**Hand-over note after the customer visit**

The customer supplies a large home-electronics manufacturer that wants a small companion robot for children from six up. It rolls about on a table or a hard floor, tells stories and makes video calls. Its face is a 7-inch touch screen, which has to turn and nod toward whoever is speaking.

- 20,000 a year. Price aim: 70 dollars ex works. The manufacturer reopens the price every January, so nothing in it should depend on dear bought units or much handwork.
- At most 280 mm wide, 350 mm high and 200 mm deep with the face ahead. At most 1.6 kg, as children carry it.
- 3 hours on a charge at an average of 5 W. Supply 3.7 V nominal, which the customer's battery approvals cover.
- At least 0.12 m/s on the level. It must stop by itself before a table edge, on white and black tops, and stand on a 5° slope.
- The face turns at least 40° to each side and nods at least 8° each way.
- Children will wrench the head round by hand. It should survive 2.5 N m.
- A finger press of 5 N anywhere on the screen should not tip it.
- EN 71-1 applies for trapped fingers. The battery may be reached only with a tool.

Given parts: the screen module, 165 × 100 × 4.5 mm; a 5 V, 2 A adapter with a 5.5 × 2.1 mm barrel plug; microSD cards for stories.

We are a plastics moulder with hand assembly. We have no paint line and no two-shot press, so colour and gloss must come out of the tool.

## Design

## What the child does to it

Driving is the light case. Starting 1.6 kg at 1.2 m/s² takes 1.9 N, and rolling about 0.5 N. On 35 mm wheels that is 2.4 × 17.5 / 2 = 21 N mm a wheel.

Handling is the heavy case:
- Head wrenched round: 2.5 N m.
- Set down hard on one wheel: taken as 250 N, sixteen times the weight.
- Pushed or pressed high up. The screen puts about 0.55 of an estimated 1.4 kg in the head.

## Layouts weighed

| Choice | Taken | Alternative | Why it loses |
|---|---|---|---|
| Stance | two driven wheels, rear castor | four fixed wheels, 75 mm wheelbase | Scrubbing round at 1.6 kg and a friction of 0.8 takes about 83 N mm a side, four times the start |
| Nod axis | through the head's centre | at the neck, 75 mm lower | The head shifts 75 × sin 8° = 10 mm, which closes the gap at the body's front rim by about 5 mm |
| Wheel drive | can motor, moulded gears | N20 gear motor | At 80 rpm it gives about 0.06 × 30 / 80 = 0.023 N m: no reserve |
| Steadiness | no ballast | front ballast | Holding a 5 N press, even with the head straight, takes over 0.5 kg, and so about 1.9 kg in all |

## A head drawn round the screen

The display's 166 × 101 mm opening just fits inside a face of 219 × 157 mm; that sets the head. It is an ellipsoid 248 mm wide and 180 mm high, round about the nod axis, so nodding doesn't change its gap to the body. The face leans back 20°. The head's centre lies 7 mm behind the turning axis, to bring the screen's weight back over the driven wheels.

Panel, optical film and display form one unit, taped in from the front. A frame behind it carries the main board.

## Wheels that stop at the edge

Each 9,600 rpm motor drives four moulded stages, 3.5³ × 2.8 = 120 to 1. That gives 80 rpm, or 0.147 m/s. At 90% a stage, 0.7 mN m becomes 0.055 N m, against 0.021 needed.

The motors reach past the robot's middle, so they lie side by side, 17.4 mm apart for cans 15.1 mm wide. One gear case, turned round, serves both sides, which spares the price a second mould.

Each axle runs in a plain bush on either side of its wheel. The 250 N puts about 132 N on the inner one, or 132 / (4 × 4) = 8 MPa.

The castor runs in a 686 ball bearing. The floor pushes it up against a shoulder of the chassis: 250 N / 29 mm² = 9 MPa on average. The 2 mm roller pin and the fork, which takes the load 5 mm off its stem's axis, are weaker and have yet to be worked out for it.

Six infrared pairs look down and outward at 45°. The front spots lie 28 mm ahead of the tyres' contact; stopping takes 0.147² / (2 × 1.2) = 9 mm. The sensors compare lit and dark readings, so daylight alone doesn't count as table.

## A neck that gives way

Forced back through the 3 to 1 gears, 2.5 N m would put 0.8 N m on a gear motor that stalls at 0.2. So each neck motor drives through a detent clutch that slips at about 0.1 N m. The same motor, clutch and pinion serve both axes.

| Axis | Needed | Motor and gears give | Clutch slips at |
|---|---|---|---|
| Turn, 3 to 1 | 0.034 N m to reach 45°/s in 0.1 s | 0.15 N m | about 0.3 N m |
| Nod, 6 to 1 | under 0.21 N m to hold it, even with all 0.55 kg at the face, 38 mm out | 0.3 N m | about 0.6 N m |

Beyond the turning range a lug meets fixed stops at 50°. At 2.5 N m it bears 140 N on 3 × 4 mm, or 12 MPa. The splines between gear and column bear about 8 MPa. ABS, the weakest plastic in these parts, yields at about 40 MPa.

Two 6804 bearings, 23.5 mm apart, carry the column. With the robot held sideways by its head, each takes less than 13.7 × 100 / 23.5 = 58 N, which is little for this size.

## Materials and tools

At 20,000 a year moulds pay. Polished cavities give the white shells their gloss without paint. The shells part at their widest line, and slides form the floor openings. The tyre is moulded round a finished hub, so no two-shot press is needed.

| Pieces | Material | Process |
|---|---|---|
| Shells, arms and borders, speaker rings, chassis, battery door, neck deck and collar, display frame, gear cases and covers, axle cheeks, wheel hubs | ABS | injection moulding |
| Yokes and head brackets | PA6-GF30 | injection moulding |
| Cluster gears, sensor gear, clutch hubs and pinions, neck column, castor fork | acetal | injection moulding |
| Motor pinions, axle gears, neck gear, castor roller | PA6 | injection moulding |
| Chest ring and key | PC | injection moulding |
| Tyres, port cap, sensor hoods | TPE | injection moulding |
| Wheel axles | stainless steel 303 | turned, flats milled |
| Face panel | acrylic | laser cut |
| Face tape, pads, gaskets, cable grip | foam | die cut |
| Clutch lids | PET | die cut |
| Clutch springs | spring steel | coiled |
| Heat spreader | aluminium | stamped |
| Microphone boots | silicone | press moulded |
| Circuit boards | FR4 | etched, soldered |

Motors, bearings, bushes, display, Android module, camera, speakers, battery and connectors are bought.

## Power and the cable through the neck

3 h × 5 W = 15 Wh. Two 18650 cells in parallel keep to 3.7 V and hold 18.5 Wh. They sit low, behind a screwed door. A converter in the head holds 4 V for the computer and display when the pack sags.

The harness rises through the column's bore. A free length of 250 mm, most of it in a loop below, takes up the turning. The power board's sockets face up along its edges, so every lead is plugged from above.

## Building and opening it

1. Castor, edge sensors, drive block, port board and power board go on the chassis.
2. The head is built on its column, which is lowered into the neck deck and held by a circlip. The deck is screwed to the chassis posts.
3. Battery and door follow.
4. The body front goes on with the chest parts, then the arms with their speakers, the body back and the port cap.

For service, the door gives the battery. Taking off the body back reaches the port board.

## Check against the brief

The model doesn't yet have the changes called for below: it still lacks the foot ring and the neck skirt, its head isn't raised, and its edge sensors aren't yet set to look beyond the ring.

| Target | Verdict |
|---|---|
| 280 × 350 × 200 mm | met as drawn: 248 × 315.5 × 170 mm, face ahead; that leaves 30 mm of depth for the foot ring and 34 mm of height for raising the head |
| 1.6 kg | 1.4 kg estimated without foot ring and skirt, which may add 0.2 kg together; to be weighed |
| 3 h at 5 W, 3.7 V | met on paper: 15 of 18.5 Wh before the converter's loss; to be tested |
| 0.12 m/s | met: 0.147 m/s at 3.7 V, and still about 0.13 m/s with the pack at 3.4 V |
| Stops at edges, white and black | to be tested |
| 5° slope, standing | about 8° estimated before it tips; to be tested. That it doesn't roll off isn't shown: at 5° and 1.6 kg each motor at rest must hold 1.37 N × 17.5 / 2 / 120 = 0.1 mN m, so the drives' drag has to be measured |
| Turn 40°, nod 8° | met: 45° and 10° |
| 2.5 N m wrench | stops and splines hold on paper; whole neck to be tested |
| 5 N screen press | **missed**: at the top of the screen 13.7 N × 47 mm / 241 mm = 2.7 N lifts the wheels; with the head turned 45°, 13.7 × 27 / 245 = 1.5 N tips it over one wheel and the castor. Before release it needs a foot ring, just clear of the table, that reaches far enough out to hold 5 N with the head straight, turned or nodded. Its reach, stiffness and fixing have to be worked out together with the raised head and the edge sensors' new places |
| EN 71-1, fingers | **missed**: the gap under the head is about 8 mm at the body's front rim, which lets a child's finger in, and the wide head narrows it in turning. Before release a stiff round skirt, turning with the neck under a slightly raised head, must keep it under 5 mm at every turn and reach out to where a finger has room. Its shape, its hold on the column and the head's new height have to be worked out, and the gaps then tested |
| Battery behind a tool | met: two screws |
| Screen, adapter plug, card | met, if the plug's grip is no thicker than 10 mm: it enters a 10.5 mm hole. The customer has to tell us its size |
| 70 dollars | not costed; served by moulded gear trains, one gear case for both sides, one neck drive used twice, and fixed arms. Still open: 91 screws are much handwork, and display, Android module and battery may be dear. Before release these need quotes, and the assembly must be timed and screws saved |

Weak spots:
- With the centre of mass an estimated 24 mm behind the axle, a forward push of 13.7 × 24 / 315 = 1 N at the crown tips it. The screen needs only a touch, but a firm press needs a steadying hand. A child won't always lend one, so before release the foot ring must reach ahead as well, within the 200 mm depth, and the edge sensors must look beyond it.
- Braking at 1.2 m/s² down a 5° slope would lift the castor, so it drives on the level only: the controller stops the wheels at a tilt of 3°. There the slope adds 9.81 × sin 3° = 0.5 m/s², which makes 1.7; the castor lifts at 1.8. That is too close for an estimated centre of mass, and raising the head brings it closer: gentler braking or a lower tilt limit must be set once the robot is weighed.
- Clear glass and full sun may read as an edge and stop it.
- Only the soft cap shields the charging and card sockets.

design.py (build123d, millimetres) builds the pieces and their assembly, and ends with product, the parts list, where each made piece names the folder of its shop programs. Part 1 of 3:

FILE: design.py
"""Desk companion robot: two driven wheels and a castor, a head that turns and nods, a 7-inch screen behind its face."""

import math
from functools import cache

from build123d import *


# Mouldings and screws
WALL, PLATE, DRAFT = 2.2, 2, 0.6  # shells, inner pieces, degrees
LIP, LIP_IN, LIP_PLAY = 1.5, 1.2, 0.15  # tongue at the seams: length, depth under the skin, play
BOSS, PILOT, CLEAR = 5.5, 2.1, 2.9  # for tapping screws 2.6
SMALL_BOSS, SMALL_PILOT, SMALL_CLEAR = 4.8, 1.75, 2.5  # for tapping screws 2.2
WELL, WELL_OUT = 5.8, 9  # sunk screw seats
LEAD_IN, PILOT_LONG = 0.3, 7.5
CORNER, SMALL_CORNER, SEAT_CORNER = PLATE / 2, 0.7, 0.25  # inside radii: between walls, at thin walls and posts, under a bearing's edge
BOARD, THIN_BOARD = 1.6, 1.2
FOAM, SQUEEZED = 1.5, 1  # the speakers' gaskets, free and fitted

# Body
BELL = [(73.1, 10), (76.5, 21), (80.2, 40), (81, 59), (78, 83), (70.5, 104), (64, 115), (56, 125), (48, 132.8), (40, 138.5), (31, 143)]  # half width, height
BELL_DEPTH = 0.9  # depth over width
FLOOR, FOOT_ROUND = 13.6, 4.5
NECK_OPENING, FLOOR_OPENING = 41, 65  # half widths
BODY_JOINT = -24  # y at which the back's wells meet the front's bosses
FLOOR_SCREWS = [(-10, -54), (10, -54), (-38, 44), (38, 44)]

# Arms, in their own frame: y up along the arm, z outward
ARM_LEAN = 19
ARM = Location((64, 0, 85.5)) * Rot(0, -ARM_LEAN, 0) * Plane.YZ.location
BORDER_A, BORDER_B, BORDER_SUNK = 28, 50.5, 0.8  # half axes; how far its panel lies under the body's skin
BEAD_W, BEAD_PROUD, BEAD_ROUND = 2.4, 0.3, 0.5  # the rim round the border's panel
BORDER_RIM, BORDER_FLANGE, BORDER_TAIL, BORDER_DEEP = 1.6, 2.5, 4.4, 4  # the flange is longer below, by its tail
DOME_R, DOME_LONG, DOME_AT, DOME_TILT = 26, 41, (0, 12.7, -5), -18
DOME_A, DOME_B, DOME_MID = 22.5, 36.5, 10.5
ARM_SCREWS, ARM_SEAT = [(0, 1), (0, 23.5)], 8
BODY_SCREWS_ON_ARM = [(2.5, -8.5), (37.5, -8.5)]  # y, z; the upper well backs the border's ribs against a squeeze
LUGS, LUG_W, LUG_LONG = [(46.3, -8.5), (-52.3, -11.7)], 7.2, 10  # y, z of the two screws that clamp each border to the body's front
BODY_SCREWS, LUG_SCREWS = ([(s * p.X, p.Z) for s in (1, -1) for p in ((ARM * Pos(0, y, z)).position for y, z in spots)] for spots in (BODY_SCREWS_ON_ARM, LUGS))
GRILLE_HOLE, GRILLE_ACROSS, GRILLE_DOWN, GRILLE_TOP, GRILLE_BOW, GRILLE_EDGE = 2.4, 4.4, 4, -29.5, 32, 4.3
SPEAKER_D, SPEAKER_RIM, SPEAKER_DEEP, SPEAKER_Y, SPEAKER_SEAT, GASKET_BORE = 40, 2.5, 17, -25.5, -3, 35
SPEAKER_SCREWS = [(-23.7, 7), (23.7, 7)]  # from the speaker's middle

# Chest, in its own frame: y up, z forward from the body's axis
CHEST_Z, RING_D, RING_PROUD, KEY_D, KEY_ROUND = 96.5, 24.6, 0.3, 13, 0.6
CHEST = Pos(0, 0, CHEST_Z) * Plane.XZ.location
CHEST_SEAT, RING_WALL, KEY_FLANGE = 56.5, 1.5, 62.3  # the board's face, the ring's wall, the key's stop
CHEST_SCREWS = [(-13, -13.5), (13, -13.5)]
TACT_BODY, TACT_HIGH, TACT_BUTTON, TACT_TRAVEL = 3.5, 7, 3.5, 0.5  # tactile switch 6 x 6 x 7; it closes at 0.3, and its soft button gives the rest
KEY_PLAY, KEY_SUNK = 0.3, 0.4  # ahead of the key's flange and behind its full stroke; below the ring's face, where a brush misses it
KEY_BACK, KEY_FEET = CHEST_SEAT + TACT_BODY + TACT_TRAVEL + KEY_PLAY, [(0, -5.8), (0, 5.8)]  # the feet land on the board beside the switch

# Ports in the back
PORT_W, PORT_H, PORT_R, PORT_Z, PORT_FLOOR, CAP_TIGHT = 46, 16, 4, 44.5, 66.5, 0.4
PORT_BOARD_Z, PORT_EDGE, PORT_BOARD_DEEP = 38, 64, 38
PORT_SCREWS = [(-18, 40.5), (18, 40.5)]
JACK_X, JACK_AXIS, CARD_X, SWITCH_X, SWITCH_MID = -15, 6.5, 0.5, 15.5, 2.2
CARD_Y, SWITCH_Y = PORT_FLOOR, PORT_EDGE - 2.3  # the card socket's mouth is flush with the recess: a latched card stands 1.6 out, and 0.8 when pushed
CARD_SOCKET, CARD_OFF = (13.85, 15.95, 1.7), 0.425  # Hirose DM3AT, which carries a microSD card, 11 x 1, so far off its middle
CARD_TONGUE, CARD_EDGE, CARD_PLAY = 16, CARD_Y + 0.8, 0.3  # the board's tongue under it; the gap round both is too thin to take a card
TETHER_AT, TETHER_D, TETHER_HOLE, BARB_D, CAP_PULL = (18.5, PORT_Z + 3.5), 2.4, 2.6, 3.4, 10  # the cap is drawn out on its stem and swung aside
JACK_TAGS = [(JACK_X, PORT_EDGE - 13.7), (JACK_X, PORT_EDGE - 7.7), (JACK_X - 4.7, PORT_EDGE - 10.7)]  # DC-005 socket

# Chassis
CHASSIS_Z, CHASSIS_A = 17, 71.5  # underside and half width of the plate
CHASSIS_TOP = CHASSIS_Z + PLATE
BOX_W, BOX_LOW = 85, 7.5  # the battery box under the body
BOX_L, BOX_Y, BAY_TOP, ROOF_ROUND = 43, 10, 30, 2.5
PACK, PACK_PAD = (69, 37, 19), (48, 30)  # two 18650 cells with their protection board
DOOR_SCREWS = [(-38, BOX_Y), (38, BOX_Y)]
COUPLER_AT, COUPLER = (-37.3, 22.5), (5.2, 10.2, 20)  # the pack plugs into the bay's roof
POSTS, POST_TOP = [(-22, -49.5), (22, -49.5), (-29, 38.5), (29, 38.5)], 68
POST_PILOT, POST_PILOT_IN = 5.2, 1.6  # passes through the power board and so far into the deck's foot
# Six edge sensors look down and outward. Their spots on the desk, at (+-56, -52), (+-60, 35) and (+-20, 73), enclose all three wheels:
# 28 ahead of the tyres and outside their tracks, 27 behind the trailing castor and 17 behind it before it has swung.
EDGE_SENSORS = [(s * x, y, s * aim) for x, y, aim in ((42.7, -45.2, -116), (53, 22, -30), (19.8, 59, 0)) for s in (1, -1)]  # the hood's face: x, y, and aim from +y
EDGE_TILT, EDGE_FACE, EDGE_Z = 45, 14.5, 22.5  # the hood's lean, the heights of its face and of its board
OPTO_D, OPTO_LONG, OPTO_RIM, OPTO_LEAD, OPTO_PITCH = 3, 4.8, (3.8, 1), 0.5, 2.54
HOOD_T, HOOD_LONG, HOOD_PITCH, HOOD_TIGHT, LENS_SUNK = 5.2, 6.5, 3.8, 0.2, 0.7  # the pitch is that of its two bores at the face
EDGE_PATH = EDGE_FACE / math.cos(math.radians(EDGE_TILT))
EDGE_TOE = math.degrees(math.atan(HOOD_PITCH / 2 / EDGE_PATH))
HOOD_W = HOOD_T + HOOD_PITCH * (1 + HOOD_LONG / EDGE_PATH)  # at its back
EDGE_BACK, EDGE_SCREW, EDGE_LEADS = 4.5, [(0, -7.3)], [(x, y) for x in (-2.6, 2.6) for y in (-1.8, 0.2)]  # the board's origin behind the hood's face, and its holes
EDGE_FRAMES = [Location((x, y, 0), (0, 0, aim)) * Pos(0, -EDGE_BACK, EDGE_Z) for x, y, aim in EDGE_SENSORS]
EDGE_EYE = Location((0, EDGE_BACK, EDGE_FACE - EDGE_Z), (EDGE_TILT, 0, 0))  # the hood's face, from its board
HOOD_BORES = {s: Location((s * HOOD_PITCH / 2, 0, 0), (0, s * EDGE_TOE, 0)) for s in (-1, 1)}
CASTOR_Y, TRAIL = 51.5, 5  # the robot stands on a slope of 8 degrees however the castor is swung
# The floor pushes the castor's bearing up against a shoulder of the chassis; two sunk washers under it keep it in when the robot is lifted.
CASTOR_SEAT, KEEPERS, WASHER = CHASSIS_Z + 2.3, [(-9, CASTOR_Y), (9, CASTOR_Y)], (3.2, 7, 0.5)  # the bearing's underside; ISO 7089 M3
ROLLER_D, ROLLER_W, FORK_W, FORK_EYE = 13, 6.5, 18, 7
FORK_GAP, FORK_TOP, FORK_R, ROLLER_PIN = 7.5, 14, 10.5, 2

# Wheel drive, in its own frame: y up, z outward along the axle from the robot's middle
WHEEL_D, WHEEL_W, TRACK, AXLE_Y, HUB_D = 35, 9, 99, -24, 28
DRIVES = [Location((0, AXLE_Y, WHEEL_D / 2), (0, 0, turn)) * Plane.YZ.location for turn in (0, 180)]
FINE, SHIFT, PINION_TEETH, CLUSTER_TEETH, AXLE_TEETH = 0.5, 0.3, 10, 35, 28  # 3.5 x 3.5 x 3.5 x 2.8 = 120 to 1
STAGE, LAST_STAGE, TRAIN_BEND = FINE * (PINION_TEETH + CLUSTER_TEETH) / 2, FINE * (PINION_TEETH + AXLE_TEETH) / 2, math.radians(13)
GEAR_PINS = [(-STAGE * math.sin(TRAIN_BEND), LAST_STAGE + STAGE * (1 + math.cos(TRAIN_BEND))), (0, LAST_STAGE + STAGE), (0, LAST_STAGE)]
MOTOR_AT = (GEAR_PINS[0][0] + STAGE, GEAR_PINS[0][1])
MOTOR_LONG, MOTOR_HOLES, MOTOR_TAGS = 25, 12, [(0, -7), (0, 7)]  # 130 can with two M2 in its face
MOTOR_SCREWS = [(MOTOR_AT[0], MOTOR_AT[1] + s * MOTOR_HOLES / 2) for s in (-1, 1)]
CASE_BACK, CASE_RIM, CASE_WALL, GEAR_PIN = 22.5, 40, 1.6, 1.5
PIN_PLAY = 0.09  # the case locates the pins; the cover's holes take up the scatter of both mouldings
CASE = [(-11.5, -10, 8), (11.5, -10, 8), (11.5, 16, 4), (19, 23.5, 5), (19, 43.3, 6), (-14.1, 43.3, 9), (-14.1, 24, 5), (-11.5, 18, 4)]  # x, y, radius
CASE_SCREWS, CASE_FEET, CASE_FOOT_Z = [(-13.9, 20.3), (14.6, 17.5), (4, 44.5)], (-6, 6), 19.3
CASE_SPACERS = [(-6, 15.5), (6, 15.5)]  # socket and peg
CLUSTER_Z, CLUSTER_LONG, END_PLAY = (25.1, 28.6, 32.1), 7.7, 0.15
AXLE_D, AXLE_FLAT, AXLE_SEAT, AXLE_SEAT_FLAT, AXLE_PLAY = 4, 2.4, 6, 5.3, 0.04  # the gear's two flats bear 21 MPa at the peak torque
AXLE_IN, AXLE_OUT, AXLE_GEAR_W = 35.4, 59.6, 4.3
CHEEK_IN, CHEEK_OUT = 55.5, 60
CHEEK = [(-7, -10, 3), (7, -10, 3), (11.5, 27.5, 4), (-11.5, 27.5, 4)]
CHEEK_SCREWS = [(-6, 22.5), (6, 22.5)]
AXLE_BUSH = (4, 5.5, 4, 9.5, 0.75)  # bore, outside, length, flange, flange thickness
BUSH_SEAT = (TRACK - WHEEL_W) / 2 - AXLE_BUSH[4]
SEAT_IN, SEAT_OUT = BUSH_SEAT + AXLE_BUSH[4] + END_PLAY, CHEEK_IN - AXLE_BUSH[4] - END_PLAY

# Neck
COARSE, CLUTCH_TEETH, NECK_TEETH, SECTOR_TEETH = 0.8, 18, 54, 108  # 3 to 1 for the turn, 6 to 1 for the nod
TURN_CENTRES, NOD_CENTRES = COARSE * (CLUTCH_TEETH + NECK_TEETH) / 2, COARSE * (CLUTCH_TEETH + SECTOR_TEETH) / 2
DECK_TOP, DECK_RIM, UPPER_BEARING, DISH_LOW, DISH_RIM = 107, 7.5, 123.5, 133, 137.6
DECK_FRONT, DECK_BACK = THIN_BOARD - CHEST_SEAT, 44.5  # the front rim backs the chest board
DECK = [(-27.5, DECK_FRONT, 6), (27.5, DECK_FRONT, 6), (35.5, DECK_BACK, 6), (-35.5, DECK_BACK, 6)]
TIE, TIE_X, HARNESS_D = (2.5, 1), 5, 7  # the neck's harness is tied under the rear rim
HARNESS_Y, HARNESS_Z = DECK_BACK - 0.9, DECK_TOP - PLATE - DECK_RIM - HARNESS_D / 2
# From the tie to the grip 250 of harness hang free. The loop opens and closes as the head turns, and twists by 180 degrees a metre at most.
HARNESS_LOOP, HARNESS_BEND = [(TIE_X, HARNESS_Y, HARNESS_Z), (20, HARNESS_Y, HARNESS_Z), (28, -35, 90), (-28, -35, 90), (-37, 10, 86), (0, 0, 81), (0, 0, 108)], 13.2
NECK_BEARING, CASTOR_BEARING = (20, 23.8, 32, 7), (6, 8.2, 13, 5)  # 6804 and 686: bore, inner ring, outside, width
NECK_D, NECK_BORE, NECK_END, GRIP_SEAT = 23.6, 13.4, 96.5, 132
# Two tapered splines in the neck gear wedge into ways of the same taper in the column, tight on flanks and tips over their whole length,
# so that the head has no play on the gear that its sensor reads. Their flanks bear 10 MPa at a twist of 3 N m.
SPLINE_W, SPLINE_TIP, SPLINE_LONG, SPLINE_TAPER, SPLINE_TIGHT = 4, 8.5, 14.5, 1, 0.09
NECK_PLAY = 0.1  # the column slips through both bearings by hand; at 8 rpm the seats are left as moulded
CLIP_GROOVE, CLIP_T, CLIP_PLAY = 19, 1.2, 0.25  # circlip DIN 471, 20; the head's weight takes up the play
COLLAR_SCREWS, COLLAR_SEAT = [(x, y) for x in (-24, 24) for y in (-20, 20)], 115
TURN_RANGE, NOD_RANGE = 45, 10
LUG_ANGLE, STOP_IN, STOP_OUT = 18, 16.3, 19.3  # half the gear's lug; radii of the collar's two stops
STOP_ANGLE = TURN_RANGE + 5 + LUG_ANGLE  # lug and stops bear a twist of 3 N m by hand
GRIP_D, GRIP_T, GRIP_SLOT, GRIP_SLIT, GRIP_Y = 18.8, 5, 2.4, (8.4, 0.7), 2.8  # foam in the column's mouth: a slot for the two cables, a slit for the wires
N20_HOLES, N20_PAD, N20_SINK, N20_BACK, N20_SHAFT = 9, 3, 1.5, 27, 16  # N20 face: two M1.6
CLUTCH_SLEEVE, CLUTCH_FLOOR, CUP_TOP, CLUTCH_TOP, CUP_D, CLUTCH_D, CLUTCH_LID = 6, 6.7, 9.7, 9.9, 23, 18.5, (3.2, 21, 0.5)
CLUTCH_WEB, CLUTCH_FLAT = CLUTCH_TOP - 1.5, 8.8  # the floor of the hub's two pockets; a flat keeps its gate's scar off the cup
# Two coil springs in the hub press two steel rollers into the pinion's cup, whose notches follow each other without a land; no plastic is bent.
# Greased, the clutch slips at 0.1 N m either way (0.08 to 0.15 for a friction of 0.05 to 0.2).
NOTCHES, NOTCH_APEX, NOTCH_FLANK, NOTCH_ROUND = 18, 10.6, 40, 1
DETENT_D, DETENT_LONG = 3, 3
DETENT_AT = NOTCH_APEX - DETENT_D / 2 / math.cos(math.radians(NOTCH_FLANK))
SPRING_D, SPRING_WIRE, SPRING_COILS, SPRING_FREE, SPRING_FITTED = 2.8, 0.35, 7, 8, 4.6  # 5 N in a notch, 6 N on a crest
SPRING_SEAT = DETENT_AT - DETENT_D / 2 - SPRING_FITTED
AXLE_GATES, NECK_GATES, AXLE_DIMPLE, NECK_DIMPLE = 4.9, 11, 0.3, 0.5  # radii of the pin gates; how far their scars are sunk below a gear's face
COLLAR_FLAT = NECK_OPENING * BELL_DEPTH - 0.8  # at the back, under the head: keeps the collar's gate scar off the body
POT_SHAFT, POT_FLAT, POT_HIGH, POT_SCREWS = 4, 3.5, 2.1, [(-10, 0), (10, 0)]  # hollow-shaft position sensor, 11 x 12
TURN_POT_Z = 100

# Head, in its own frame: x along the nod axis, y up the face, z out of the face
HEAD_A, HEAD_R, HEAD_Y, HEAD_Z, FACE_LEAN = 124, 90, 7, 225.5, 20
HEAD = Location((0, HEAD_Y, HEAD_Z), (90 - FACE_LEAN, 0, 0))
FACE_Z, FACE_A, FACE_B, RIM_ROUND = 38, 109.5, 78.7, 1.5
PANEL, TAPE = 1.5, 0.5
FACE_SEAT = FACE_Z - PANEL - TAPE
FACE_BACK = FACE_SEAT - PLATE
WINDOW = (160, 91)  # in the tape that masks the panel
CAMERA_WINDOW, MIC_WINDOW, DISPLAY_PAD, PAD_X = 5, 3.2, (6, 50), 78  # two pads back the screen against a press, without preload on the face's tape
DISPLAY = (165, 100, 4.5)  # 7-inch module
GLASS, GLASS_PROUD = (159, 90), 1  # its touch glass stands over the bezel, so that nothing but the film meets it in the laminator
DISPLAY_WAY = (DISPLAY[0] + 1, DISPLAY[1] + 1)  # bonded to the panel, it goes into the head from the front
FRAME_FLOOR, FRAME_BACK, FRAME_SEAT, MAIN_Z = 30.5, 28.7, 26, 24.2
FRAME_SCREWS = [(x, y) for x in (-91, 91) for y in (-18, 18)]
MAIN_SCREWS = [(x, y) for x in (-62, 62) for y in (-28, 28)]
MODULE, MODULE_HIGH, MODULE_X, SPREADER = 40.5, 2.8, -34, (64, 43, 1)  # the spreader leaves the aerial's plug and the test pads free
FOIL_W, FOIL_Z = 44, (13, 32)  # under the head's highest spot, so that a pat bears down between the wheels
AERIAL_W, AERIAL_Z = 40, (4, 13)  # inside the head's side, 39 from the display and 25 from the nearest screw
HEAD_SCREWS, HEAD_JOINT = [(x, y) for x in (-55, 55) for y in (-58, 58)], 12
CAMERA_Y, MICS, MIC_HOLE, BOOT_D = 63, [(-30, 64), (30, 64)], 1.5, 8.6
NECK_SLOT = [(-13.8, -27.7, 4), (13.8, -27.7, 4), (13.1, 29, 12), (-13.1, 29, 12)]  # seen from below

# Nod; the yoke's frame has x back, y up and z along the nod axis
YOKE = Pos(0, HEAD_Y, HEAD_Z) * Plane.YZ.location
SHIELD_R, SHIELD_W, SHIELD_FROM, SHIELD_TO = 86, 38, -32, 26
YOKE_OUT, YOKE_IN, YOKE_RIM, YOKE_SEAT, SPIGOT = 21.5, 19, 16, 153, 0.8
YOKE_LOW = YOKE_SEAT - SPIGOT - HEAD_Z
YOKE_SHAPE = [(-25, YOKE_LOW + 0.5, 2.5), (25, YOKE_LOW + 0.5, 2.5), (34, -45, 8), (10, 12, 10), (-10, 12, 10), (-24, -42, 8)]
YOKE_SCREWS, YOKE_TIE, FOOT = [(x, y) for x in (12.5, -12.5) for y in (-18, 18)], (0, -30), 2.4
NOD_MOTOR_ANGLE = 25  # behind the plumb line
NOD_MOTOR = (NOD_CENTRES * math.sin(math.radians(NOD_MOTOR_ANGLE)), -NOD_CENTRES * math.cos(math.radians(NOD_MOTOR_ANGLE)))
NOD_BUSH, STUB_END, NOD_POT_Z = (8, 10, 5.5, 15, 1), 15.5, -14
BRACKET_IN, BRACKET_T, SECTOR_W, BRACKET_SEAT = 22.75, 2.5, 3.6, -62
BRACKET_X, BRACKET_SCREWS = 33, (-11, 25)
BRACKET_TIE = (11.5, -20)  # joins the brackets behind the yoke, so that neither stub can leave its bush
BRACKET_SHAPE = [(-17, BRACKET_SEAT, 2.5), (31, BRACKET_SEAT, 2.5), (9, 10.5, 9), (-10.5, 10.5, 9), (-17, -36, 8)]

# Circuit boards: width, depth, corner radius, y of the middle, thickness, holes
DRIVE_LEAD_HOLES, TAG_HOLE, LEAD_HOLE = [(-18, -15.3), (18, -32.7)], 1.6, 0.8
LAMINATES = {
    "Power board": (88, 108, 4, -1, BOARD, [(POSTS, POST_PILOT + 0.2), (DRIVE_LEAD_HOLES, 11)]),
    "Main board": (132, 64, 3, 0, BOARD, [(MAIN_SCREWS, SMALL_CLEAR)]),
    "Port board": (44, PORT_BOARD_DEEP, 2, PORT_EDGE - PORT_BOARD_DEEP / 2, BOARD, [(PORT_SCREWS, CLEAR)]),
    "Chest board": (34, 28.5, 4, -3.5, THIN_BOARD, [(CHEST_SCREWS, CLEAR)]),
    "Encoder board": (16, 24.5, 2, 2.25, THIN_BOARD, [([(0, 0)], 3), (MOTOR_TAGS, TAG_HOLE)]),
    "Angle board": (27, 24, 2, -3.5, THIN_BOARD, [([(0, 0)], POT_SHAFT + 0.8), (POT_SCREWS, SMALL_CLEAR)]),
    "Edge board": (7.6, 18, 3, -1.5, THIN_BOARD, [(EDGE_SCREW, SMALL_CLEAR), (EDGE_LEADS, LEAD_HOLE)]),
}

# Keyed connectors: pitch, length beyond the pins, width, height with the plug
SERIES = {"MF": (3, 6.7, 5.3, 17), "PH": (2, 3.9, 4.5, 8), "ZH": (1.5, 3, 3.5, 5.6), "MX": (1.25, 3, 3.2, 5.7)}
SOLD_AS = {"MF": "Micro-Fit, 7 A", "PH": "PH, 2 A", "ZH": "ZH, 1 A", "MX": "PicoBlade, 1 A"}
SIDE_ROW, REAR_ROW = 40, 49  # the power board's sockets all face up, outside the deck, so that each is plugged from above
SOCKETS = {  # on each board: series, ways, x, y, turn, side (-1 is the underside)
    "Power board": {
        "battery": ("MF", 3, 1 - SIDE_ROW, 30, 90, 1), "port": ("PH", 8, 20, REAR_ROW, 0, 1), "neck": ("PH", 10, -29.5, REAR_ROW, 0, 1), "data": ("MX", 6, -12.5, REAR_ROW, 0, 1),
        "drive 1": ("MX", 6, -SIDE_ROW, DRIVE_LEAD_HOLES[0][1], 90, 1), "drive 2": ("MX", 6, SIDE_ROW, DRIVE_LEAD_HOLES[1][1], 90, 1),
        **{f"edge {k}": ("MX", 3, x, y, 90, 1) for k, (x, y) in enumerate([(s * SIDE_ROW, y) for y in (-49, 8, 16) for s in (1, -1)], 1)},
        "turn motor": ("PH", 2, SIDE_ROW, 26, 90, 1), "nod motor": ("PH", 2, -3.5, REAR_ROW, 0, 1), "turn angle": ("ZH", 3, -SIDE_ROW, -38, 90, 1), "nod angle": ("ZH", 3, 4.5, REAR_ROW, 0, 1),
        "chest": ("MX", 4, SIDE_ROW, -20, 90, 1), "speaker 1": ("PH", 2, SIDE_ROW, -1, 90, 1), "speaker 2": ("PH", 2, -SIDE_ROW, -1, 90, 1)},
    "Main board": {"neck": ("PH", 10, 50, -18, 0, 1), "data": ("MX", 6, 48, -27, 180, 1), "mic 1": ("MX", 2, 30, 27, 0, 1), "mic 2": ("MX", 2, 18, 27, 0, 1), "crown": ("MX", 2, 42, 27, 0, 1)},
    "Port board": {"power": ("PH", 8, 0, 30.5, 180, 1)},
    "Chest board": {"power": ("MX", 4, 3.5, -13.5, 0, -1)},
    "Encoder board": {"power": ("MX", 6, 0, 11.5, 0, 1)},
    "Angle board": {"power": ("ZH", 3, 0, -12.5, 0, 1)},  # another series than the edge sensors', so that their leads can't be swapped
    "Edge board": {"power": ("MX", 3, 0, 4.3, 0, 1)},
}
DISPLAY_RIBBON, CAMERA_RIBBON, AERIAL_SOCKET, SERVICE_SOCKET = (24, -27), (1, 27), (-24, 27.5), (66.7, -3)  # on the main board; the last is the mouth
COAX_D, COAX_HIGH, COAX_LEAD = 2, 1.25, (4, 1.6)  # U.FL barrel; how far out and how high the lead leaves its plug

LOW = (Align.CENTER, Align.CENTER, Align.MIN)
HIGH = (Align.CENTER, Align.CENTER, Align.MAX)
CUT, MIDDLE, FLIP = Mode.SUBTRACT, [(0, 0)], Rot(0, 180, 0)
SLOPE = math.tan(math.radians(DRAFT))


# Features that the pieces share; each works on the part that is being built


def polar(r, degrees):
    return r * math.cos(math.radians(degrees)), r * math.sin(math.radians(degrees))


def gate_ring(r):
    """Where the three pin gates of a wheel lie."""
    return [polar(r, a) for a in (60, 180, 300)]


def turned(profile, spots=MIDDLE, mode=Mode.ADD, on=Plane.XY):
    """Revolves a profile of (radius, z) at each spot."""
    with BuildPart(mode=Mode.PRIVATE) as one:
        with BuildSketch(Plane.XZ):
            with BuildLine():
                Polyline(*profile, close=True)
            make_face()
        revolve(axis=Axis.Z)
    add([one.part.moved(on.location * Pos(x, y)) for x, y in spots], mode=mode)


def bosses(spots, d, tip, root, slope=SLOPE, mode=Mode.ADD, on=Plane.XY):
    """Round bosses, d across at the tip, that widen toward the root."""
    turned([(0, tip), (d / 2, tip), (d / 2 + abs(root - tip) * slope, root), (0, root)], spots, mode, on)


def holes(spots, d, mouth, floor, lead_in=LEAD_IN, slope=SLOPE, on=Plane.XY):
    """Cored holes, chamfered at the mouth and drafted; without a lead-in, plain clearance holes."""
    way = math.copysign(1, floor - mouth)
    wall = [(d / 2 + lead_in, mouth), (d / 2, mouth + way * lead_in), (d / 2 - abs(floor - mouth) * slope, floor)] if lead_in else [(d / 2, mouth), (d / 2, floor)]
    turned([(0, mouth), *wall, (0, floor)], spots, CUT, on)


def stepped_pilots(spots, d, mouth, back):
    """Pilot holes in long bosses, cored wider from the back."""
    step = mouth + math.copysign(PILOT_LONG, back - mouth)
    holes(spots, d, mouth, step)
    bosses(spots, d + 0.7, step, back, mode=CUT)


def raised(sketch, root, tip, draft=DRAFT, mode=Mode.ADD, on=Plane.XY):
    """Extrudes a flat sketch from root to tip, narrowing by the draft."""
    for face in sketch.faces():
        face = face if face.normal_at().Z * (tip - root) > 0 else -face
        extrude(face.moved(on.offset(root).location), abs(tip - root), taper=draft, mode=mode)


def circles(builder, spots, z):
    """The widest circular edge round each spot at that height."""
    level = builder.edges().filter_by(GeomType.CIRCLE).filter_by_position(Axis.Z, z - 0.01, z + 0.01)
    return [level.filter_by(lambda edge: (edge.arc_center - Vector(*spot, z)).length < 0.1).sort_by(SortBy.RADIUS)[-1] for spot in spots]


def flat_at(builder, z):
    """The largest flat face at that height."""
    return builder.faces().filter_by(Plane.XY).filter_by_position(Axis.Z, z - 0.01, z + 0.01).sort_by(SortBy.AREA)[-1]


def outline(corners, inset=0):
    """A polygon of (x, y, corner radius)."""
    with BuildSketch() as shape:
        Polygon(*[c[:2] for c in corners], align=None)
        for x, y, radius in corners:
            if radius:
                fillet(shape.vertices().sort_by_distance((x, y, 0))[0], radius)
        if inset:
            offset(amount=-inset)
    return shape.sketch


def pad(w, h, r, *spots):
    """Rounded rectangles."""
    with BuildSketch() as shape:
        with Locations(*(spots or MIDDLE)):
            RectangleRounded(w, h, r) if r else Rectangle(w, h)
    return shape.sketch


def sector(inner, outer, start, end):
    """A piece of a ring between two angles."""
    with BuildSketch() as shape:
        Polygon((0, 0), *[polar(2 * outer, a) for a in sorted((start, end))], align=None)
        Circle(outer, mode=Mode.INTERSECT)
        Circle(inner, mode=CUT)
    return shape.sketch


def flatted(d, across):
    """A D section, its flat toward +y."""
    with BuildSketch() as shape:
        Circle(d / 2)
        with Locations((0, across)):
            Rectangle(d, d, mode=CUT)
    return shape.sketch


def oval(a, b, root, tip, y=0, mode=Mode.ADD, at=Location(), slope=SLOPE):
    """An elliptic plug with half axes a and b at its root, drafted toward its tip."""
    less = abs(tip - root) * slope
    with BuildPart(mode=Mode.PRIVATE) as plug:
        for z, off in ((root, 0), (tip, less)):
            with BuildSketch(Plane((0, y, z))):
                Ellipse(a - off, b - off)
        loft(ruled=True)
    add(plug.part.moved(at), mode=mode)


def toothed(module, teeth, shift=0, only=None):
    """A 20 degree involute wheel with a tooth on +x and 0.2 module of backlash a pair; "only" gives a sector of so many teeth."""
    pitch, angle = module * teeth / 2, math.radians(20)
    base, root, tip = pitch * math.cos(angle), pitch + module * (shift - 1.25), pitch + module * (shift + 1)
    thick = module * (math.pi / 2 + 2 * shift * math.tan(angle) - 0.1)

    def half(r):
        at = math.acos(min(base / r, 1))
        return math.degrees(thick / 2 / pitch + math.tan(angle) - angle - math.tan(at) + at)

    start = base if base > root + 0.1 * module else root
    flank, step = (start, (start + tip) / 2, tip), 360 / teeth
    numbers = range(-(only // 2), only // 2 + 1) if only else range(teeth)
    edges = []
    for a in (k * step for k in numbers):
        for side in (-1, 1):
            edges.append(Edge.make_three_point_arc(*[polar(r, a + side * half(r)) for r in flank]))
            if start > root:
                edges.append(Edge.make_line(polar(root, a + side * half(root)), polar(start, a + side * half(start))))
        edges.append(Edge.make_line(polar(tip, a - half(tip)), polar(tip, a + half(tip))))
        edges.append(Edge.make_three_point_arc(polar(root, a + half(root)), polar(root - 0.1 * module, a + step / 2), polar(root, a + step - half(root))))
    if only:
        edges += [Edge.make_line((0, 0), polar(root, k * step - half(root))) for k in (numbers[0], numbers[-1] + 1)]
    with BuildSketch() as wheel:
        make_face(edges)
    return wheel.sketch


def meshed(driver, turn, teeth, follower, follower_teeth):
    """The turn at which a follower's gap faces its driver's tooth."""
    line = math.degrees(math.atan2(follower[1] - driver[1], follower[0] - driver[0]))
    return line + 180 + (180 - (turn - line) * teeth) / follower_teeth


# The skin


@cache
def bell(inset, side=0):
    """The body, so far under its skin. Side -1 (front) or 1 (back) lifts that end by the draft of the floor."""
    skin = Edge.make_spline([Vector(*p) for p in BELL])
    points = [skin @ (k / 14) + (skin % (k / 14)).rotate(Axis.Z, 90) * inset for k in range(15)]
    with BuildPart() as body:
        with BuildSketch(Plane.XZ.rotated((0, 0, 180 + 90 * side))) as section:
            with BuildLine():
                Spline(*points)
                Polyline(points[-1], (0, points[-1].Y), (0, points[0].Y), points[0])
            make_face()
            Rectangle(200, 2 * (FLOOR + inset), mode=CUT)
            if inset < FOOT_ROUND:
                fillet(section.vertices().group_by(Axis.Y)[0].sort_by(Axis.X)[-1], FOOT_ROUND - inset)
        revolve(axis=Axis.Z)
    return body.part.transform_geometry(Matrix([[1, 0, 0, 0], [0, BELL_DEPTH, 0, 0], [0, side * BELL_DEPTH * SLOPE, 1, 0], [0, 0, 0, 1]]))


def bell_from(frame, inset, side=0):
    return bell(inset, side).moved(frame.inverse())


@cache
def egg(inset, low, high, rim=0):
    """The slice of the head between two planes parallel to its face, so far under its skin."""
    with BuildPart() as head:
        with BuildSketch(Plane.YZ) as section:
            Circle(HEAD_R - inset)
            with Locations((0, low)):
                Rectangle(2 * HEAD_R, high - low, align=Align.MIN, mode=Mode.INTERSECT)
            if rim:
                fillet(section.vertices().group_by(Axis.Y)[-1].sort_by(Axis.X)[-1], rim)
        revolve(axis=Axis.Z)
        scale(by=((HEAD_A - inset) / (HEAD_R - inset), 1, 1), about=(0, 0, 0))
    return head.part


@cache
def dome(inset):
    """The arm's bulge, so far under its skin."""
    with BuildPart() as bulge:
        Sphere(DOME_R - inset)
        scale(by=(1, 1, (DOME_LONG - inset) / (DOME_R - inset)), about=(0, 0, 0))
    return bulge.part.moved(Location(DOME_AT, (DOME_TILT - 90, 0, 90)))


def depth_to(solid, point, way):
    """How far a ray from point runs to the solid's far face."""
    return max((hit - Vector(point)).dot(Vector(way)) for hit, _ in solid.find_intersection_points(Axis(point, way)))


# Body


def floor_opening():
    with BuildSketch() as opening:
        Ellipse(FLOOR_OPENING, FLOOR_OPENING * BELL_DEPTH)
        with Locations((0, CASTOR_Y)):
            Circle(FORK_R + 0.7)
        add(outline([(-48.2, -49.9, 1.5), (48.2, -49.9, 1.5), (55, -42, 0), (-55, -42, 0)]))  # front edge sensors
        for s in (1, -1):
            add(outline([(s * 14.3, 50, 0), (s * 25.3, 50, 0), (s * 25, 61.8, 1), (s * 14.6, 64.4, 1)][::s]))  # rear edge sensors
        add(outline([(-55.2, -42.6, 3), (55.2, -42.6, 3), (56, -20, 0), (-56, -20, 0)]))  # wheels
        add(outline([(-61, -33.2, 1.5), (61, -33.2, 1.5), (62, -10, 0), (-62, -10, 0)]))  # axle cheeks
        add(outline([(-19, -62, 0), (19, -62, 0), (15, -49.5, 3), (-15, -49.5, 3)]), mode=CUT)  # tabs for the floor screws
        add(outline([(33.5, 39.5, 3), (60, 39.5, 0), (31, 60, 0)]), mode=CUT)
        add(outline([(-33.5, 39.5, 3), (-31, 60, 0), (-60, 39.5, 0)]), mode=CUT)
    return opening.sketch


def open_body():
    """Cuts the neck, the arms and the floor out of a body half."""
    oval(NECK_OPENING, NECK_OPENING * BELL_DEPTH, 132, 146, mode=CUT)
    for turn in (0, 180):
        oval(BORDER_A + 0.2, BORDER_B + 0.2, -4.5, 20, mode=CUT, at=Rot(0, 0, turn) * ARM)
    raised(floor_opening(), 10, CHASSIS_Z + 1, 0, CUT)
    holes(FLOOR_SCREWS, CLEAR, 10, CHASSIS_Z + 1, 0)


def make_body_front():
    chest_screws = [(x, CHEST_Z + y) for x, y in CHEST_SCREWS]
    with BuildPart() as room:
        add(bell(WALL, -1))
        bosses(BODY_SCREWS, BOSS, -BODY_JOINT, 60, mode=CUT, on=Plane.XZ)
        bosses(LUG_SCREWS, BOSS, LUG_LONG / 2, 60, mode=CUT, on=Plane.XZ)
        bosses(chest_screws, BOSS, CHEST_SEAT + RING_WALL, 75, mode=CUT, on=Plane.XZ)
    with BuildPart() as tongue:
        add(bell(LIP_IN, -1))
        split(bisect_by=Plane.XZ.offset(-LIP))
    with BuildPart() as shell:
        add(bell(0, -1))
        split(bisect_by=Plane.XZ)  # a seam through the arms' openings
        add(tongue.part)
        add(room.part, mode=CUT)
        open_body()
        holes([(0, CHEST_Z)], RING_D + 0.2, 75, 55, 0, on=Plane.XZ)
        for spots, mouth in ((BODY_SCREWS, -BODY_JOINT), (LUG_SCREWS, LUG_LONG / 2), (chest_screws, CHEST_SEAT + RING_WALL)):
            for x, z in spots:
                holes([(x, z)], PILOT, mouth, depth_to(bell(WALL, -1), (x, 0, z), (0, -1, 0)) - 1, on=Plane.XZ)
    return shell.part


def make_body_back():
    board = PORT_BOARD_Z + BOARD
    card_window = [(CARD_TONGUE, BOARD), (CARD_SOCKET[0], BOARD + CARD_SOCKET[2])]  # widths, and heights over the board's underside
    with BuildPart() as room:
        add(bell(WALL, 1))
        raised(pad(PORT_W + 2 * PLATE, PORT_H + 2 * PLATE, PORT_R + PLATE, (0, PORT_Z)), -75, PLATE - PORT_FLOOR, mode=CUT, on=Plane.XZ)
    with BuildPart() as wells:
        bosses(BODY_SCREWS, WELL_OUT, -BODY_JOINT + SPIGOT, -60, on=Plane.XZ)
        add(bell(WALL / 2, 1), mode=Mode.INTERSECT)
    with BuildPart() as rebate:
        add(bell(LIP_IN - LIP_PLAY, 1))
        split(bisect_by=Plane.XZ.offset(-LIP - LIP_PLAY))
    with BuildPart() as shell:
        add(bell(0, 1))
        split(bisect_by=Plane.XZ, keep=Keep.BOTTOM)
        add(rebate.part, mode=CUT)
        add(room.part, mode=CUT)
        open_body()
        add(wells.part)
        bosses(BODY_SCREWS, WELL, -BODY_JOINT - PLATE, -60, mode=CUT, on=Plane.XZ)
        holes(BODY_SCREWS, BOSS + 0.3, -BODY_JOINT + SPIGOT, -BODY_JOINT, on=Plane.XZ)
        holes(BODY_SCREWS, CLEAR, -BODY_JOINT, 0, 0, on=Plane.XZ)
        raised(pad(PORT_W, PORT_H, PORT_R, (0, PORT_Z)), -75, -PORT_FLOOR, mode=CUT, on=Plane.XZ)
        with BuildSketch(Plane.XZ.offset(-PORT_FLOOR)):
            with Locations((JACK_X, board + JACK_AXIS)):
                Circle(5.25)  # takes the grip of a barrel plug 5.5 x 2.1, so that it goes fully home
            with Locations((SWITCH_X, board + SWITCH_MID)):
                RectangleRounded(6, 3, 0.4)
        extrude(amount=PLATE, mode=CUT)
        for w, h in card_window:
            w, h, middle = w + 2 * CARD_PLAY, h + 2 * CARD_PLAY, (CARD_X, PORT_BOARD_Z + h / 2)
            raised(pad(w, h, 0.3, middle), PLATE - PORT_FLOOR, -PORT_FLOOR, 0, CUT, Plane.XZ)
            raised(pad(w + 1, h + 1, 0.8, middle), PLATE - PORT_FLOOR, PLATE - PORT_FLOOR - 0.6, 45, CUT, Plane.XZ)  # lead-in
        holes([TETHER_AT], TETHER_HOLE, -PORT_FLOOR, -PORT_EDGE, on=Plane.XZ)
    return shell.part


def make_port_cap():
    barb, stem = CAP_PULL + PLATE - PORT_FLOOR, TETHER_D / 2
    with BuildPart() as hollow:
        raised(pad(PORT_W - 2.6, PORT_H - 2.6, PORT_R - 1.3, (0, PORT_Z)), 1 - PORT_FLOOR, -75, on=Plane.XZ)
        add(bell(1.3, 1), mode=Mode.INTERSECT)
    with BuildPart() as plug:
        raised(pad(PORT_W + CAP_TIGHT, PORT_H + CAP_TIGHT, PORT_R, (0, PORT_Z)), -PORT_FLOOR, -75, on=Plane.XZ)
        add(bell(-0.2, 1), mode=Mode.INTERSECT)
        add(hollow.part, mode=CUT)
        raised(pad(12, 1.6, 0.7, (0, PORT_Z - 5)), -71.5, -74, on=Plane.XZ)  # finger tab
        turned([(0, -70), (stem, -70), (stem - 0.16, barb), (BARB_D / 2, barb), (BARB_D / 2, barb + 0.5), (0.7, barb + 3), (0, barb + 3)], [TETHER_AT], on=Plane.XZ)  # tether
    return plug.part


def grille():
    """The holes below the arm, in bowed rows."""
    spots = [(i * GRILLE_ACROSS, GRILLE_TOP - k * GRILLE_DOWN + (i * GRILLE_ACROSS) ** 2 / GRILLE_BOW) for i in range(-4, 5) for k in range(6)]
    return [(x, y) for x, y in spots if math.hypot(x / (BORDER_A - GRILLE_EDGE), y / (BORDER_B - GRILLE_EDGE)) < 1]


def make_arm_border():
    speaker, seat, roots = [(0, SPEAKER_Y)], SPEAKER_D / 2 - 1.7, bell_from(ARM, WALL + 0.35)
    screws, well = [(x, SPEAKER_Y + y) for x, y in SPEAKER_SCREWS], BODY_SCREWS_ON_ARM[1]
    with BuildPart() as flange:
        oval(BORDER_A + BORDER_FLANGE, BORDER_B + BORDER_FLANGE + BORDER_TAIL / 2, -12, 20, -BORDER_TAIL / 2)
        add(bell_from(ARM, WALL + 0.15), mode=Mode.INTERSECT)
    with BuildPart() as hollow:
        oval(BORDER_A - BORDER_RIM, BORDER_B - BORDER_RIM, -10, 20)
        add(bell_from(ARM, BORDER_SUNK + PLATE), mode=Mode.INTERSECT)
    with BuildPart() as inside:
        raised(pad(1.7, 22, 0, (-7, 30), (7, 30)), 15, well[1] + 2)
        holes([well], WELL_OUT + 1.1, -10, 10, 0, on=Plane.YZ)
        turned([(seat, SPEAKER_SEAT + SQUEEZED), (seat + 1.2, SPEAKER_SEAT + SQUEEZED), (seat + 1.4, 15), (seat - 0.2, 15)], speaker)
        bosses(screws, BOSS - 0.2, SPEAKER_SEAT - SPEAKER_RIM, 15)
        bosses(ARM_SCREWS, WELL_OUT, ARM_SEAT - PLATE, 15)
        add(roots, mode=Mode.INTERSECT)
    with BuildPart() as lugs:  # forks, each with a web that rests on its screw
        for y, z in LUGS:
            with BuildPart():
                raised(pad(LUG_LONG - 0.1, LUG_W - 0.4, 0.9, (0, y)), z - BOSS / 2, 10, -DRAFT)
                raised(pad(2 * LUG_LONG, CLEAR, 0, (0, y)), z - BOSS / 2, 10, mode=CUT)
                raised(pad(1.6, CLEAR + 1, 0, (0, y)), 10, z + CLEAR / 2)
                add(roots, mode=Mode.INTERSECT)
    with BuildPart() as panel:
        oval(BORDER_A - BEAD_W + 0.2, BORDER_B - BEAD_W + 0.2, 20, -8)
        add(bell_from(ARM, BORDER_SUNK), mode=CUT)
    with BuildPart() as border:
        oval(BORDER_A, BORDER_B, -8, 20)
        add(bell_from(ARM, -BEAD_PROUD), mode=Mode.INTERSECT)
        add(panel.part, mode=CUT)
        rim = next(face for face in border.faces() if face.inner_wires())
        fillet(rim.edges(), BEAD_ROUND)
        add(flange.part)
        add(bell_from(ARM, BORDER_DEEP), mode=CUT)
        add(hollow.part, mode=CUT)
        add([inside.part, lugs.part])
        bosses(ARM_SCREWS, WELL, ARM_SEAT, 16, mode=CUT)
        holes(ARM_SCREWS, CLEAR, ARM_SEAT, 0, 0)
        holes(screws, PILOT, SPEAKER_SEAT - SPEAKER_RIM, SPEAKER_SEAT - SPEAKER_RIM + PILOT_LONG)
        open_holes = [p for p in grille() if math.dist(p, speaker[0]) < seat - GRILLE_HOLE / 2 - 0.4]
        holes(open_holes, GRILLE_HOLE, 16, SPEAKER_SEAT, 0)
        with Locations(*[(*p, depth_to(bell_from(ARM, BORDER_SUNK), (*p, 0), (0, 0, 1)) - 0.9) for p in grille() if p not in open_holes]):
            Cylinder(GRILLE_HOLE / 2, 4, align=LOW, mode=CUT)  # blind beyond the speaker's seat
    return border.part


def make_arm():
    with BuildPart() as studs:
        bosses(ARM_SCREWS, BOSS, ARM_SEAT, DOME_R + 2)
        add(dome(PLATE / 2), mode=Mode.INTERSECT)
    with BuildPart() as hollow:
        oval(DOME_A - 1.5, DOME_B - 1.5, -2, DOME_R + 2, DOME_MID)
        add(dome(PLATE), mode=Mode.INTERSECT)
    with BuildPart() as arm:
        oval(DOME_A, DOME_B, -1, DOME_R + 2, DOME_MID)
        add(dome(0), mode=Mode.INTERSECT)
        add(hollow.part, mode=CUT)
        add(bell_from(ARM, BORDER_SUNK - 0.1), mode=CUT)
        add(studs.part)
        for spot in ARM_SCREWS:
            holes([spot], PILOT, ARM_SEAT, depth_to(dome(PLATE), (*spot, 0), (0, 0, 1)) - 0.5)
    return arm.part


def make_speaker_gasket():
    with BuildPart() as foam:
        with BuildSketch():
            Circle(SPEAKER_D / 2)
            Circle(GASKET_BORE / 2, mode=CUT)
        extrude(amount=FOAM)
    return foam.part


def make_speaker_ring():
    with BuildPart() as ring:
        with BuildSketch():
            Circle(SPEAKER_D / 2 + 1.7)
            for x, y in SPEAKER_SCREWS:
                SlotCenterPoint((x / 2, y / 2), (x, y), 8)
            Circle(SPEAKER_D / 2 - 1.5, mode=CUT)
        extrude(amount=-PLATE)
        bosses(MIDDLE, SPEAKER_D + 3.4, PLATE, 0, 0)
        holes(MIDDLE, SPEAKER_D + 0.4, PLATE, 0)  # speaker seat 40.4
        holes(SPEAKER_SCREWS, CLEAR, 0, -PLATE, 0)
    return ring.part

def make_chest_ring():
    with BuildPart() as hollow:
        bosses(MIDDLE, RING_D - 3, 75, CHEST_SEAT - 1)
        add(bell_from(CHEST, RING_WALL - RING_PROUD, -1), mode=Mode.INTERSECT)
        bosses(MIDDLE, KEY_D + 2.8, KEY_FLANGE, 75, mode=CUT)  # the key's guide
        fillet(hollow.faces().filter_by(GeomType.BSPLINE).edges(), SMALL_CORNER)
        raised(pad(1.6, 5, 0, (0, -KEY_D / 2 - 2.9)), 72, KEY_FLANGE - 2, mode=CUT)  # keeps the key upright
    with BuildPart() as ring:
        bosses(MIDDLE, RING_D - 0.4, 75, CHEST_SEAT)
        add(bell_from(CHEST, -RING_PROUD, -1), mode=Mode.INTERSECT)
        fillet(ring.faces().sort_by(Axis.Z)[-1].edges(), RING_PROUD)
        with BuildSketch(Plane.XY.offset(CHEST_SEAT)):
            for x, y in CHEST_SCREWS:
                SlotCenterPoint((x / 2, y / 2), (x, y), 7)
        extrude(amount=RING_WALL)
        add(hollow.part, mode=CUT)
        holes(MIDDLE, KEY_D + 0.5, KEY_FLANGE, 75, 0.15)
        holes(CHEST_SCREWS, CLEAR, CHEST_SEAT, CHEST_SEAT + RING_WALL, 0)
    return ring.part


def make_chest_key():
    with BuildPart() as hollow:
        bosses(MIDDLE, KEY_D - 2.9, 75, KEY_BACK - 1)
        add(bell_from(CHEST, RING_WALL, -1), mode=Mode.INTERSECT)
        bosses(MIDDLE, TACT_BUTTON + 2.9, KEY_BACK - 1, 75, mode=CUT)
    with BuildPart() as key:
        bosses(MIDDLE, KEY_D - 0.2, 75, KEY_BACK)
        add(bell_from(CHEST, KEY_SUNK - RING_PROUD, -1), mode=Mode.INTERSECT)
        fillet(key.faces().sort_by(Axis.Z)[-1].edges(), KEY_ROUND)
        with BuildSketch(Plane.XY.offset(KEY_BACK)):
            Circle(KEY_D / 2 + 1.3)
            with Locations((0, -KEY_D / 2 - 1.15)):
                Rectangle(2, 2, mode=CUT)
        extrude(amount=KEY_FLANGE - KEY_PLAY - KEY_BACK)
        add(hollow.part, mode=CUT)
        holes(MIDDLE, TACT_BUTTON + 0.6, KEY_BACK, CHEST_SEAT + TACT_HIGH)  # bears on the switch's button
        holes(MIDDLE, 2.4, KEY_BACK, CHEST_SEAT + TACT_HIGH + 1, 0)
        raised(pad(4, 1.3, 0.3, *KEY_FEET), KEY_BACK, CHEST_SEAT + TACT_TRAVEL)
    return key.part


# Chassis


def edge_screws():
    return [(p.X, p.Y) for p in ((frame * Pos(*EDGE_SCREW[0])).position for frame in EDGE_FRAMES)]


def edge_windows():
    """Cuts the windows in the plate: their sides key the sensors' hoods, and a ramp sets their lean."""
    with BuildPart(mode=Mode.PRIVATE) as window:
        raised(pad(HOOD_W + 0.2, 20, 0), CHASSIS_Z - EDGE_Z, CHASSIS_TOP - EDGE_Z, 0)
        split(bisect_by=Plane(EDGE_EYE * Plane.XZ.offset(HOOD_T / 2 + 0.1).location), keep=Keep.BOTTOM)
    add([window.part.moved(frame) for frame in EDGE_FRAMES], mode=CUT)


def drive_screws():
    return [(side * CASE_FOOT_Z, AXLE_Y + y) for side in (1, -1) for y in CASE_FEET]


def floor_at(y):
    """The underside of the body's floor, which rises toward front and back."""
    return FLOOR + abs(y) * SLOPE


def make_chassis():
    mouth, box, castor = BOX_LOW + PLATE, (0, BOX_Y), [(0, CASTOR_Y)]
    _, _, outside, width = CASTOR_BEARING
    seat_top, pilot, pilot_top = CASTOR_SEAT + width, POST_PILOT / 2, POST_TOP + BOARD + POST_PILOT_IN
    with BuildPart() as chassis:
        with BuildSketch(Plane.XY.offset(CHASSIS_Z)):
            Ellipse(CHASSIS_A, CHASSIS_A * BELL_DEPTH)
        extrude(amount=PLATE)
        raised(pad(BOX_W, BOX_L, 3, box), CHASSIS_Z, BAY_TOP + PLATE)
        raised(pad(BOX_W, BOX_L, 3, box), CHASSIS_Z, mouth)
        fillet([edge for z in (CHASSIS_Z, CHASSIS_TOP) for edge in flat_at(chassis, z).inner_wires()[0].edges()], CORNER)
        fillet(flat_at(chassis, BAY_TOP + PLATE).edges(), ROOF_ROUND)
        with BuildSketch(Plane.XY.offset(CHASSIS_Z - CORNER)):
            for side in (1, -1):
                add(pad(40, 23.6, 0.5, (side * (CASE_BACK + 19.7), AXLE_Y)))  # locates the gear case
                add(pad(40, WHEEL_D + 3, 1, (side * (TRACK - WHEEL_W + 36.4) / 2, AXLE_Y)))
                add(pad(20, 12, 0, (side * 56.5, -48)))  # the front edge sensor's view
        extrude(amount=PLATE + 2 * CORNER, mode=CUT)
        edge_windows()
        raised(pad(BOX_W - 2 * PLATE, BOX_L - 2 * PLATE, 1.5, box), mouth, BAY_TOP, mode=CUT)  # bay for two 18650 cells
        fillet(flat_at(chassis, BAY_TOP).edges(), CORNER)
        raised(pad(COUPLER[0] + 0.3, COUPLER[1] + 2.8, 0, COUPLER_AT), BAY_TOP - CORNER, BAY_TOP, 0, CUT)  # seat for the coupler's flange
        raised(pad(6.7, 5.2, 1.5, *DOOR_SCREWS), BAY_TOP, mouth)  # these posts also stop the pack's ends
        stepped_pilots(DOOR_SCREWS, SMALL_PILOT, mouth, BAY_TOP + PLATE)
        raised(pad(1.6, 2, 0, *[(x, BOX_Y + s * (PACK[1] / 2 + 1)) for x in (-20, 20) for s in (1, -1)]), BAY_TOP, mouth + 3)  # ribs that grip the pack
        raised(pad(COUPLER[0] + 0.3, COUPLER[1] + 0.2, 0, COUPLER_AT), BAY_TOP, BAY_TOP + PLATE, 0, CUT)
        bosses(POSTS, WELL_OUT + 0.4, POST_TOP, CHASSIS_TOP)
        fillet(circles(chassis, POSTS, CHASSIS_TOP), SMALL_CORNER)
        turned([(0, POST_TOP), (pilot, POST_TOP), (pilot, pilot_top - 0.5), (pilot - 0.5, pilot_top), (0, pilot_top)], POSTS)  # pilots for the board and the deck
        bosses(POSTS, WELL, POST_TOP - PLATE, CHASSIS_Z, mode=CUT)
        holes(POSTS, CLEAR, POST_TOP - PLATE, pilot_top, 0)
        bosses(castor, outside + 2 * PLATE, seat_top + PLATE, CHASSIS_TOP)
        fillet(circles(chassis, castor, CHASSIS_TOP), CORNER)
        bosses(KEEPERS, WASHER[1] + 3.4, CASTOR_SEAT + 1.6, CHASSIS_TOP)
        bosses(KEEPERS, SMALL_BOSS, seat_top + PLATE, CHASSIS_TOP)
        holes(castor, outside + 0.16, CHASSIS_Z, seat_top)  # bearing 686
        holes(castor, outside - 2.2, seat_top, seat_top + PLATE, 0)  # the shoulder bears 9 MPa at a set-down of 250 N
        holes(KEEPERS, WASHER[1] + 0.25, CHASSIS_Z, CASTOR_SEAT)  # locates the washers
        holes(KEEPERS, SMALL_PILOT, CASTOR_SEAT, seat_top + PLATE)
        for x, y in FLOOR_SCREWS:
            bosses([(x, y)], BOSS + 1, floor_at(y) + WALL, CHASSIS_Z)
            bosses([(x, y)], BOSS, CHASSIS_Z + 7, CHASSIS_TOP)
            holes([(x, y)], PILOT, floor_at(y) + WALL, CHASSIS_Z + 7)
        bosses(PORT_SCREWS, BOSS, PORT_BOARD_Z, CHASSIS_TOP)
        stepped_pilots(PORT_SCREWS, PILOT, PORT_BOARD_Z, CHASSIS_Z)
        bosses(edge_screws(), SMALL_BOSS, EDGE_Z, CHASSIS_TOP)
        holes(edge_screws(), SMALL_PILOT, EDGE_Z, CHASSIS_Z)
        holes(drive_screws(), CLEAR, CHASSIS_Z, CHASSIS_TOP, 0)
        raised(pad(1.4, 37, 0, (-13.5, -29), (13.5, -29)), CHASSIS_TOP, CHASSIS_TOP + 6)  # ribs between the drives
        raised(pad(1.4, 15.5, 0, (-5, 38), (5, 38)), CHASSIS_TOP, seat_top + 1)  # ribs to the castor's seat
        raised(pad(1.6, 8.2, 0, *[(x, y - 6.2) for x, y in PORT_SCREWS]), CHASSIS_TOP, BAY_TOP)  # ribs that take the charging plug's push
        raised(pad(2, 22, 0.9, *[(x, -29) for x in range(-8, 9, 4)]), CHASSIS_Z, CHASSIS_TOP, 0, CUT)  # air inlet
    return chassis.part


def make_battery_door():
    screws = [(x, y - BOX_Y) for x, y in DOOR_SCREWS]
    with BuildPart() as door:
        raised(pad(BOX_W - 0.2, BOX_L - 0.2, 3), PLATE, 0)
        chamfer(door.edges().group_by(Axis.Z)[0], 0.4)
        raised(pad(1.4, 8, 0.5, *[(sx * (BOX_W / 2 - PLATE - 0.95), sy * 6.7) for sx in (1, -1) for sy in (1, -1)]), PLATE, PLATE + 2.5, 3)  # pilot ribs
        turned([(0, 0), (2.1, 0), (2.1, 0.2), (SMALL_CLEAR / 2, 1.05), (SMALL_CLEAR / 2, PLATE), (0, PLATE)], screws, CUT)
    return door.part


def make_battery_pad():
    with BuildPart() as foam:
        raised(pad(*PACK_PAD, 2), 0, 2, 0)
    return foam.part


def make_edge_hood():
    """Filled with carbon black, so that no infrared passes the web between its bores."""
    rim, rim_t = OPTO_RIM
    bore, seat = (OPTO_D - HOOD_TIGHT) / 2, LENS_SUNK + OPTO_LONG - rim_t
    with BuildPart() as hood:
        for z, wide in ((0, HOOD_T + HOOD_PITCH), (HOOD_LONG, HOOD_W)):
            with BuildSketch(Plane.XY.offset(z)):
                SlotOverall(wide, HOOD_T)
        loft(ruled=True)
        for place in HOOD_BORES.values():
            turned([(0, -1), (bore, -1), (bore, seat - HOOD_TIGHT), (bore + HOOD_TIGHT, seat), (rim / 2, seat), (rim / 2, HOOD_LONG + 1), (0, HOOD_LONG + 1)], mode=CUT, on=Plane(place))
    return hood.part


def make_castor_fork():
    bore, inner, _, width = CASTOR_BEARING
    axle, shoulder, stem = (TRAIL, ROLLER_D / 2), inner / 2 - 0.2, CASTOR_SEAT + width - 0.1
    with BuildPart() as fork:
        with BuildSketch(Plane.YZ):
            Polygon((-6, FORK_TOP), (TRAIL - 2, ROLLER_D / 2 - 2), (TRAIL + 2.8, ROLLER_D / 2), (TRAIL + 3, FORK_TOP), align=None)
        extrude(amount=FORK_GAP / 2 + 2.5, both=True)
        bosses([axle], FORK_EYE, -FORK_W / 2, FORK_W / 2, 0, on=Plane.YZ)
        fillet(fork.edges().group_by(Axis.X)[0] + fork.edges().group_by(Axis.X)[-1], 1.5)
        raised(pad(FORK_GAP + 0.2, 30, 0), 0, FORK_TOP, mode=CUT)
        turned([(0, FORK_TOP), (FORK_R, FORK_TOP), (FORK_R, FORK_TOP + PLATE), (shoulder + 0.6, FORK_TOP + PLATE), (shoulder, CASTOR_SEAT),
                (bore / 2, CASTOR_SEAT), (bore / 2, stem - LEAD_IN), (bore / 2 - LEAD_IN, stem), (0, stem)])  # flat shoulder and stem for bearing 686
        holes(MIDDLE, PILOT, stem, FORK_TOP)
        holes([axle], ROLLER_PIN - 0.02, FORK_W / 2, -FORK_W / 2, slope=0, on=Plane.YZ)  # the pin's knurl cuts into one eye
    return fork.part


def make_castor_roller():
    r, w, hub = ROLLER_D / 2, ROLLER_W / 2, FORK_GAP / 2 - 0.2
    half = [(ROLLER_PIN / 2 + 0.1, hub - LEAD_IN), (ROLLER_PIN / 2 + 0.4, hub), (2.5, hub), (2.6, 1), (4.3, 1), (4.4, w), (r, w)]
    with BuildPart() as roller:
        turned(half + [(x, -z) for x, z in reversed(half)])
        fillet(roller.edges().filter_by(GeomType.CIRCLE).group_by(SortBy.RADIUS)[-1], 1.6)
    return roller.part


# Wheel drives


def case_outline():
    with BuildSketch() as shape:
        add(outline(CASE))
        with Locations(*CASE_SCREWS):
            Circle(SMALL_BOSS / 2 + 0.2)
    return shape.sketch


def make_gear_case():
    floor, foot = CASE_BACK + PLATE, CHASSIS_TOP - WHEEL_D / 2
    socket, peg = CASE_SPACERS
    with BuildPart() as case:
        raised(outline(CASE), CASE_RIM, CASE_BACK)
        bosses(CASE_SCREWS, SMALL_BOSS, CASE_BACK, CASE_RIM)
        raised(outline(CASE, CASE_WALL), CASE_RIM, floor, mode=CUT)
        fillet(flat_at(case, floor).edges(), CORNER)
        for pin, z in zip(GEAR_PINS, CLUSTER_Z):
            bosses([pin], 3.5, z - END_PLAY, floor)
            holes([pin], GEAR_PIN, z - END_PLAY, CASE_BACK + 0.9, 0.15, 0)
        bosses([(0, -2.2)], 3.5, AXLE_IN - 2 * END_PLAY, floor)  # keeps the axle gear on its flats
        holes([MOTOR_AT], 6.3, CASE_BACK, floor)  # pilots the motor's boss
        holes(MOTOR_SCREWS, 2.2, CASE_BACK, floor, 0)
        holes(CASE_SCREWS, SMALL_PILOT, CASE_RIM, CASE_RIM - PILOT_LONG)
        bosses(CASE_SCREWS, 2, CASE_RIM - PILOT_LONG, CASE_BACK, mode=CUT)
        raised(pad(BOSS, PILOT_LONG, 0.8, *[(x, foot + PILOT_LONG / 2) for x in CASE_FEET]), CASE_BACK, CASE_FOOT_Z - BOSS / 2)
        holes([(x, CASE_FOOT_Z) for x in CASE_FEET], PILOT, -foot, -foot - PILOT_LONG, on=Plane.XZ)
        bosses(CASE_SPACERS, 6, 0, CASE_BACK)  # the two cases plug into each other
        holes([socket], 3.2, 0, floor)
        turned([(0, 0), (1.5, 0), (1.5, -2.2), (1.2, -2.5), (0, -2.5)], [peg])
        holes([peg], 3.4, floor, 1.5)
    return case.part
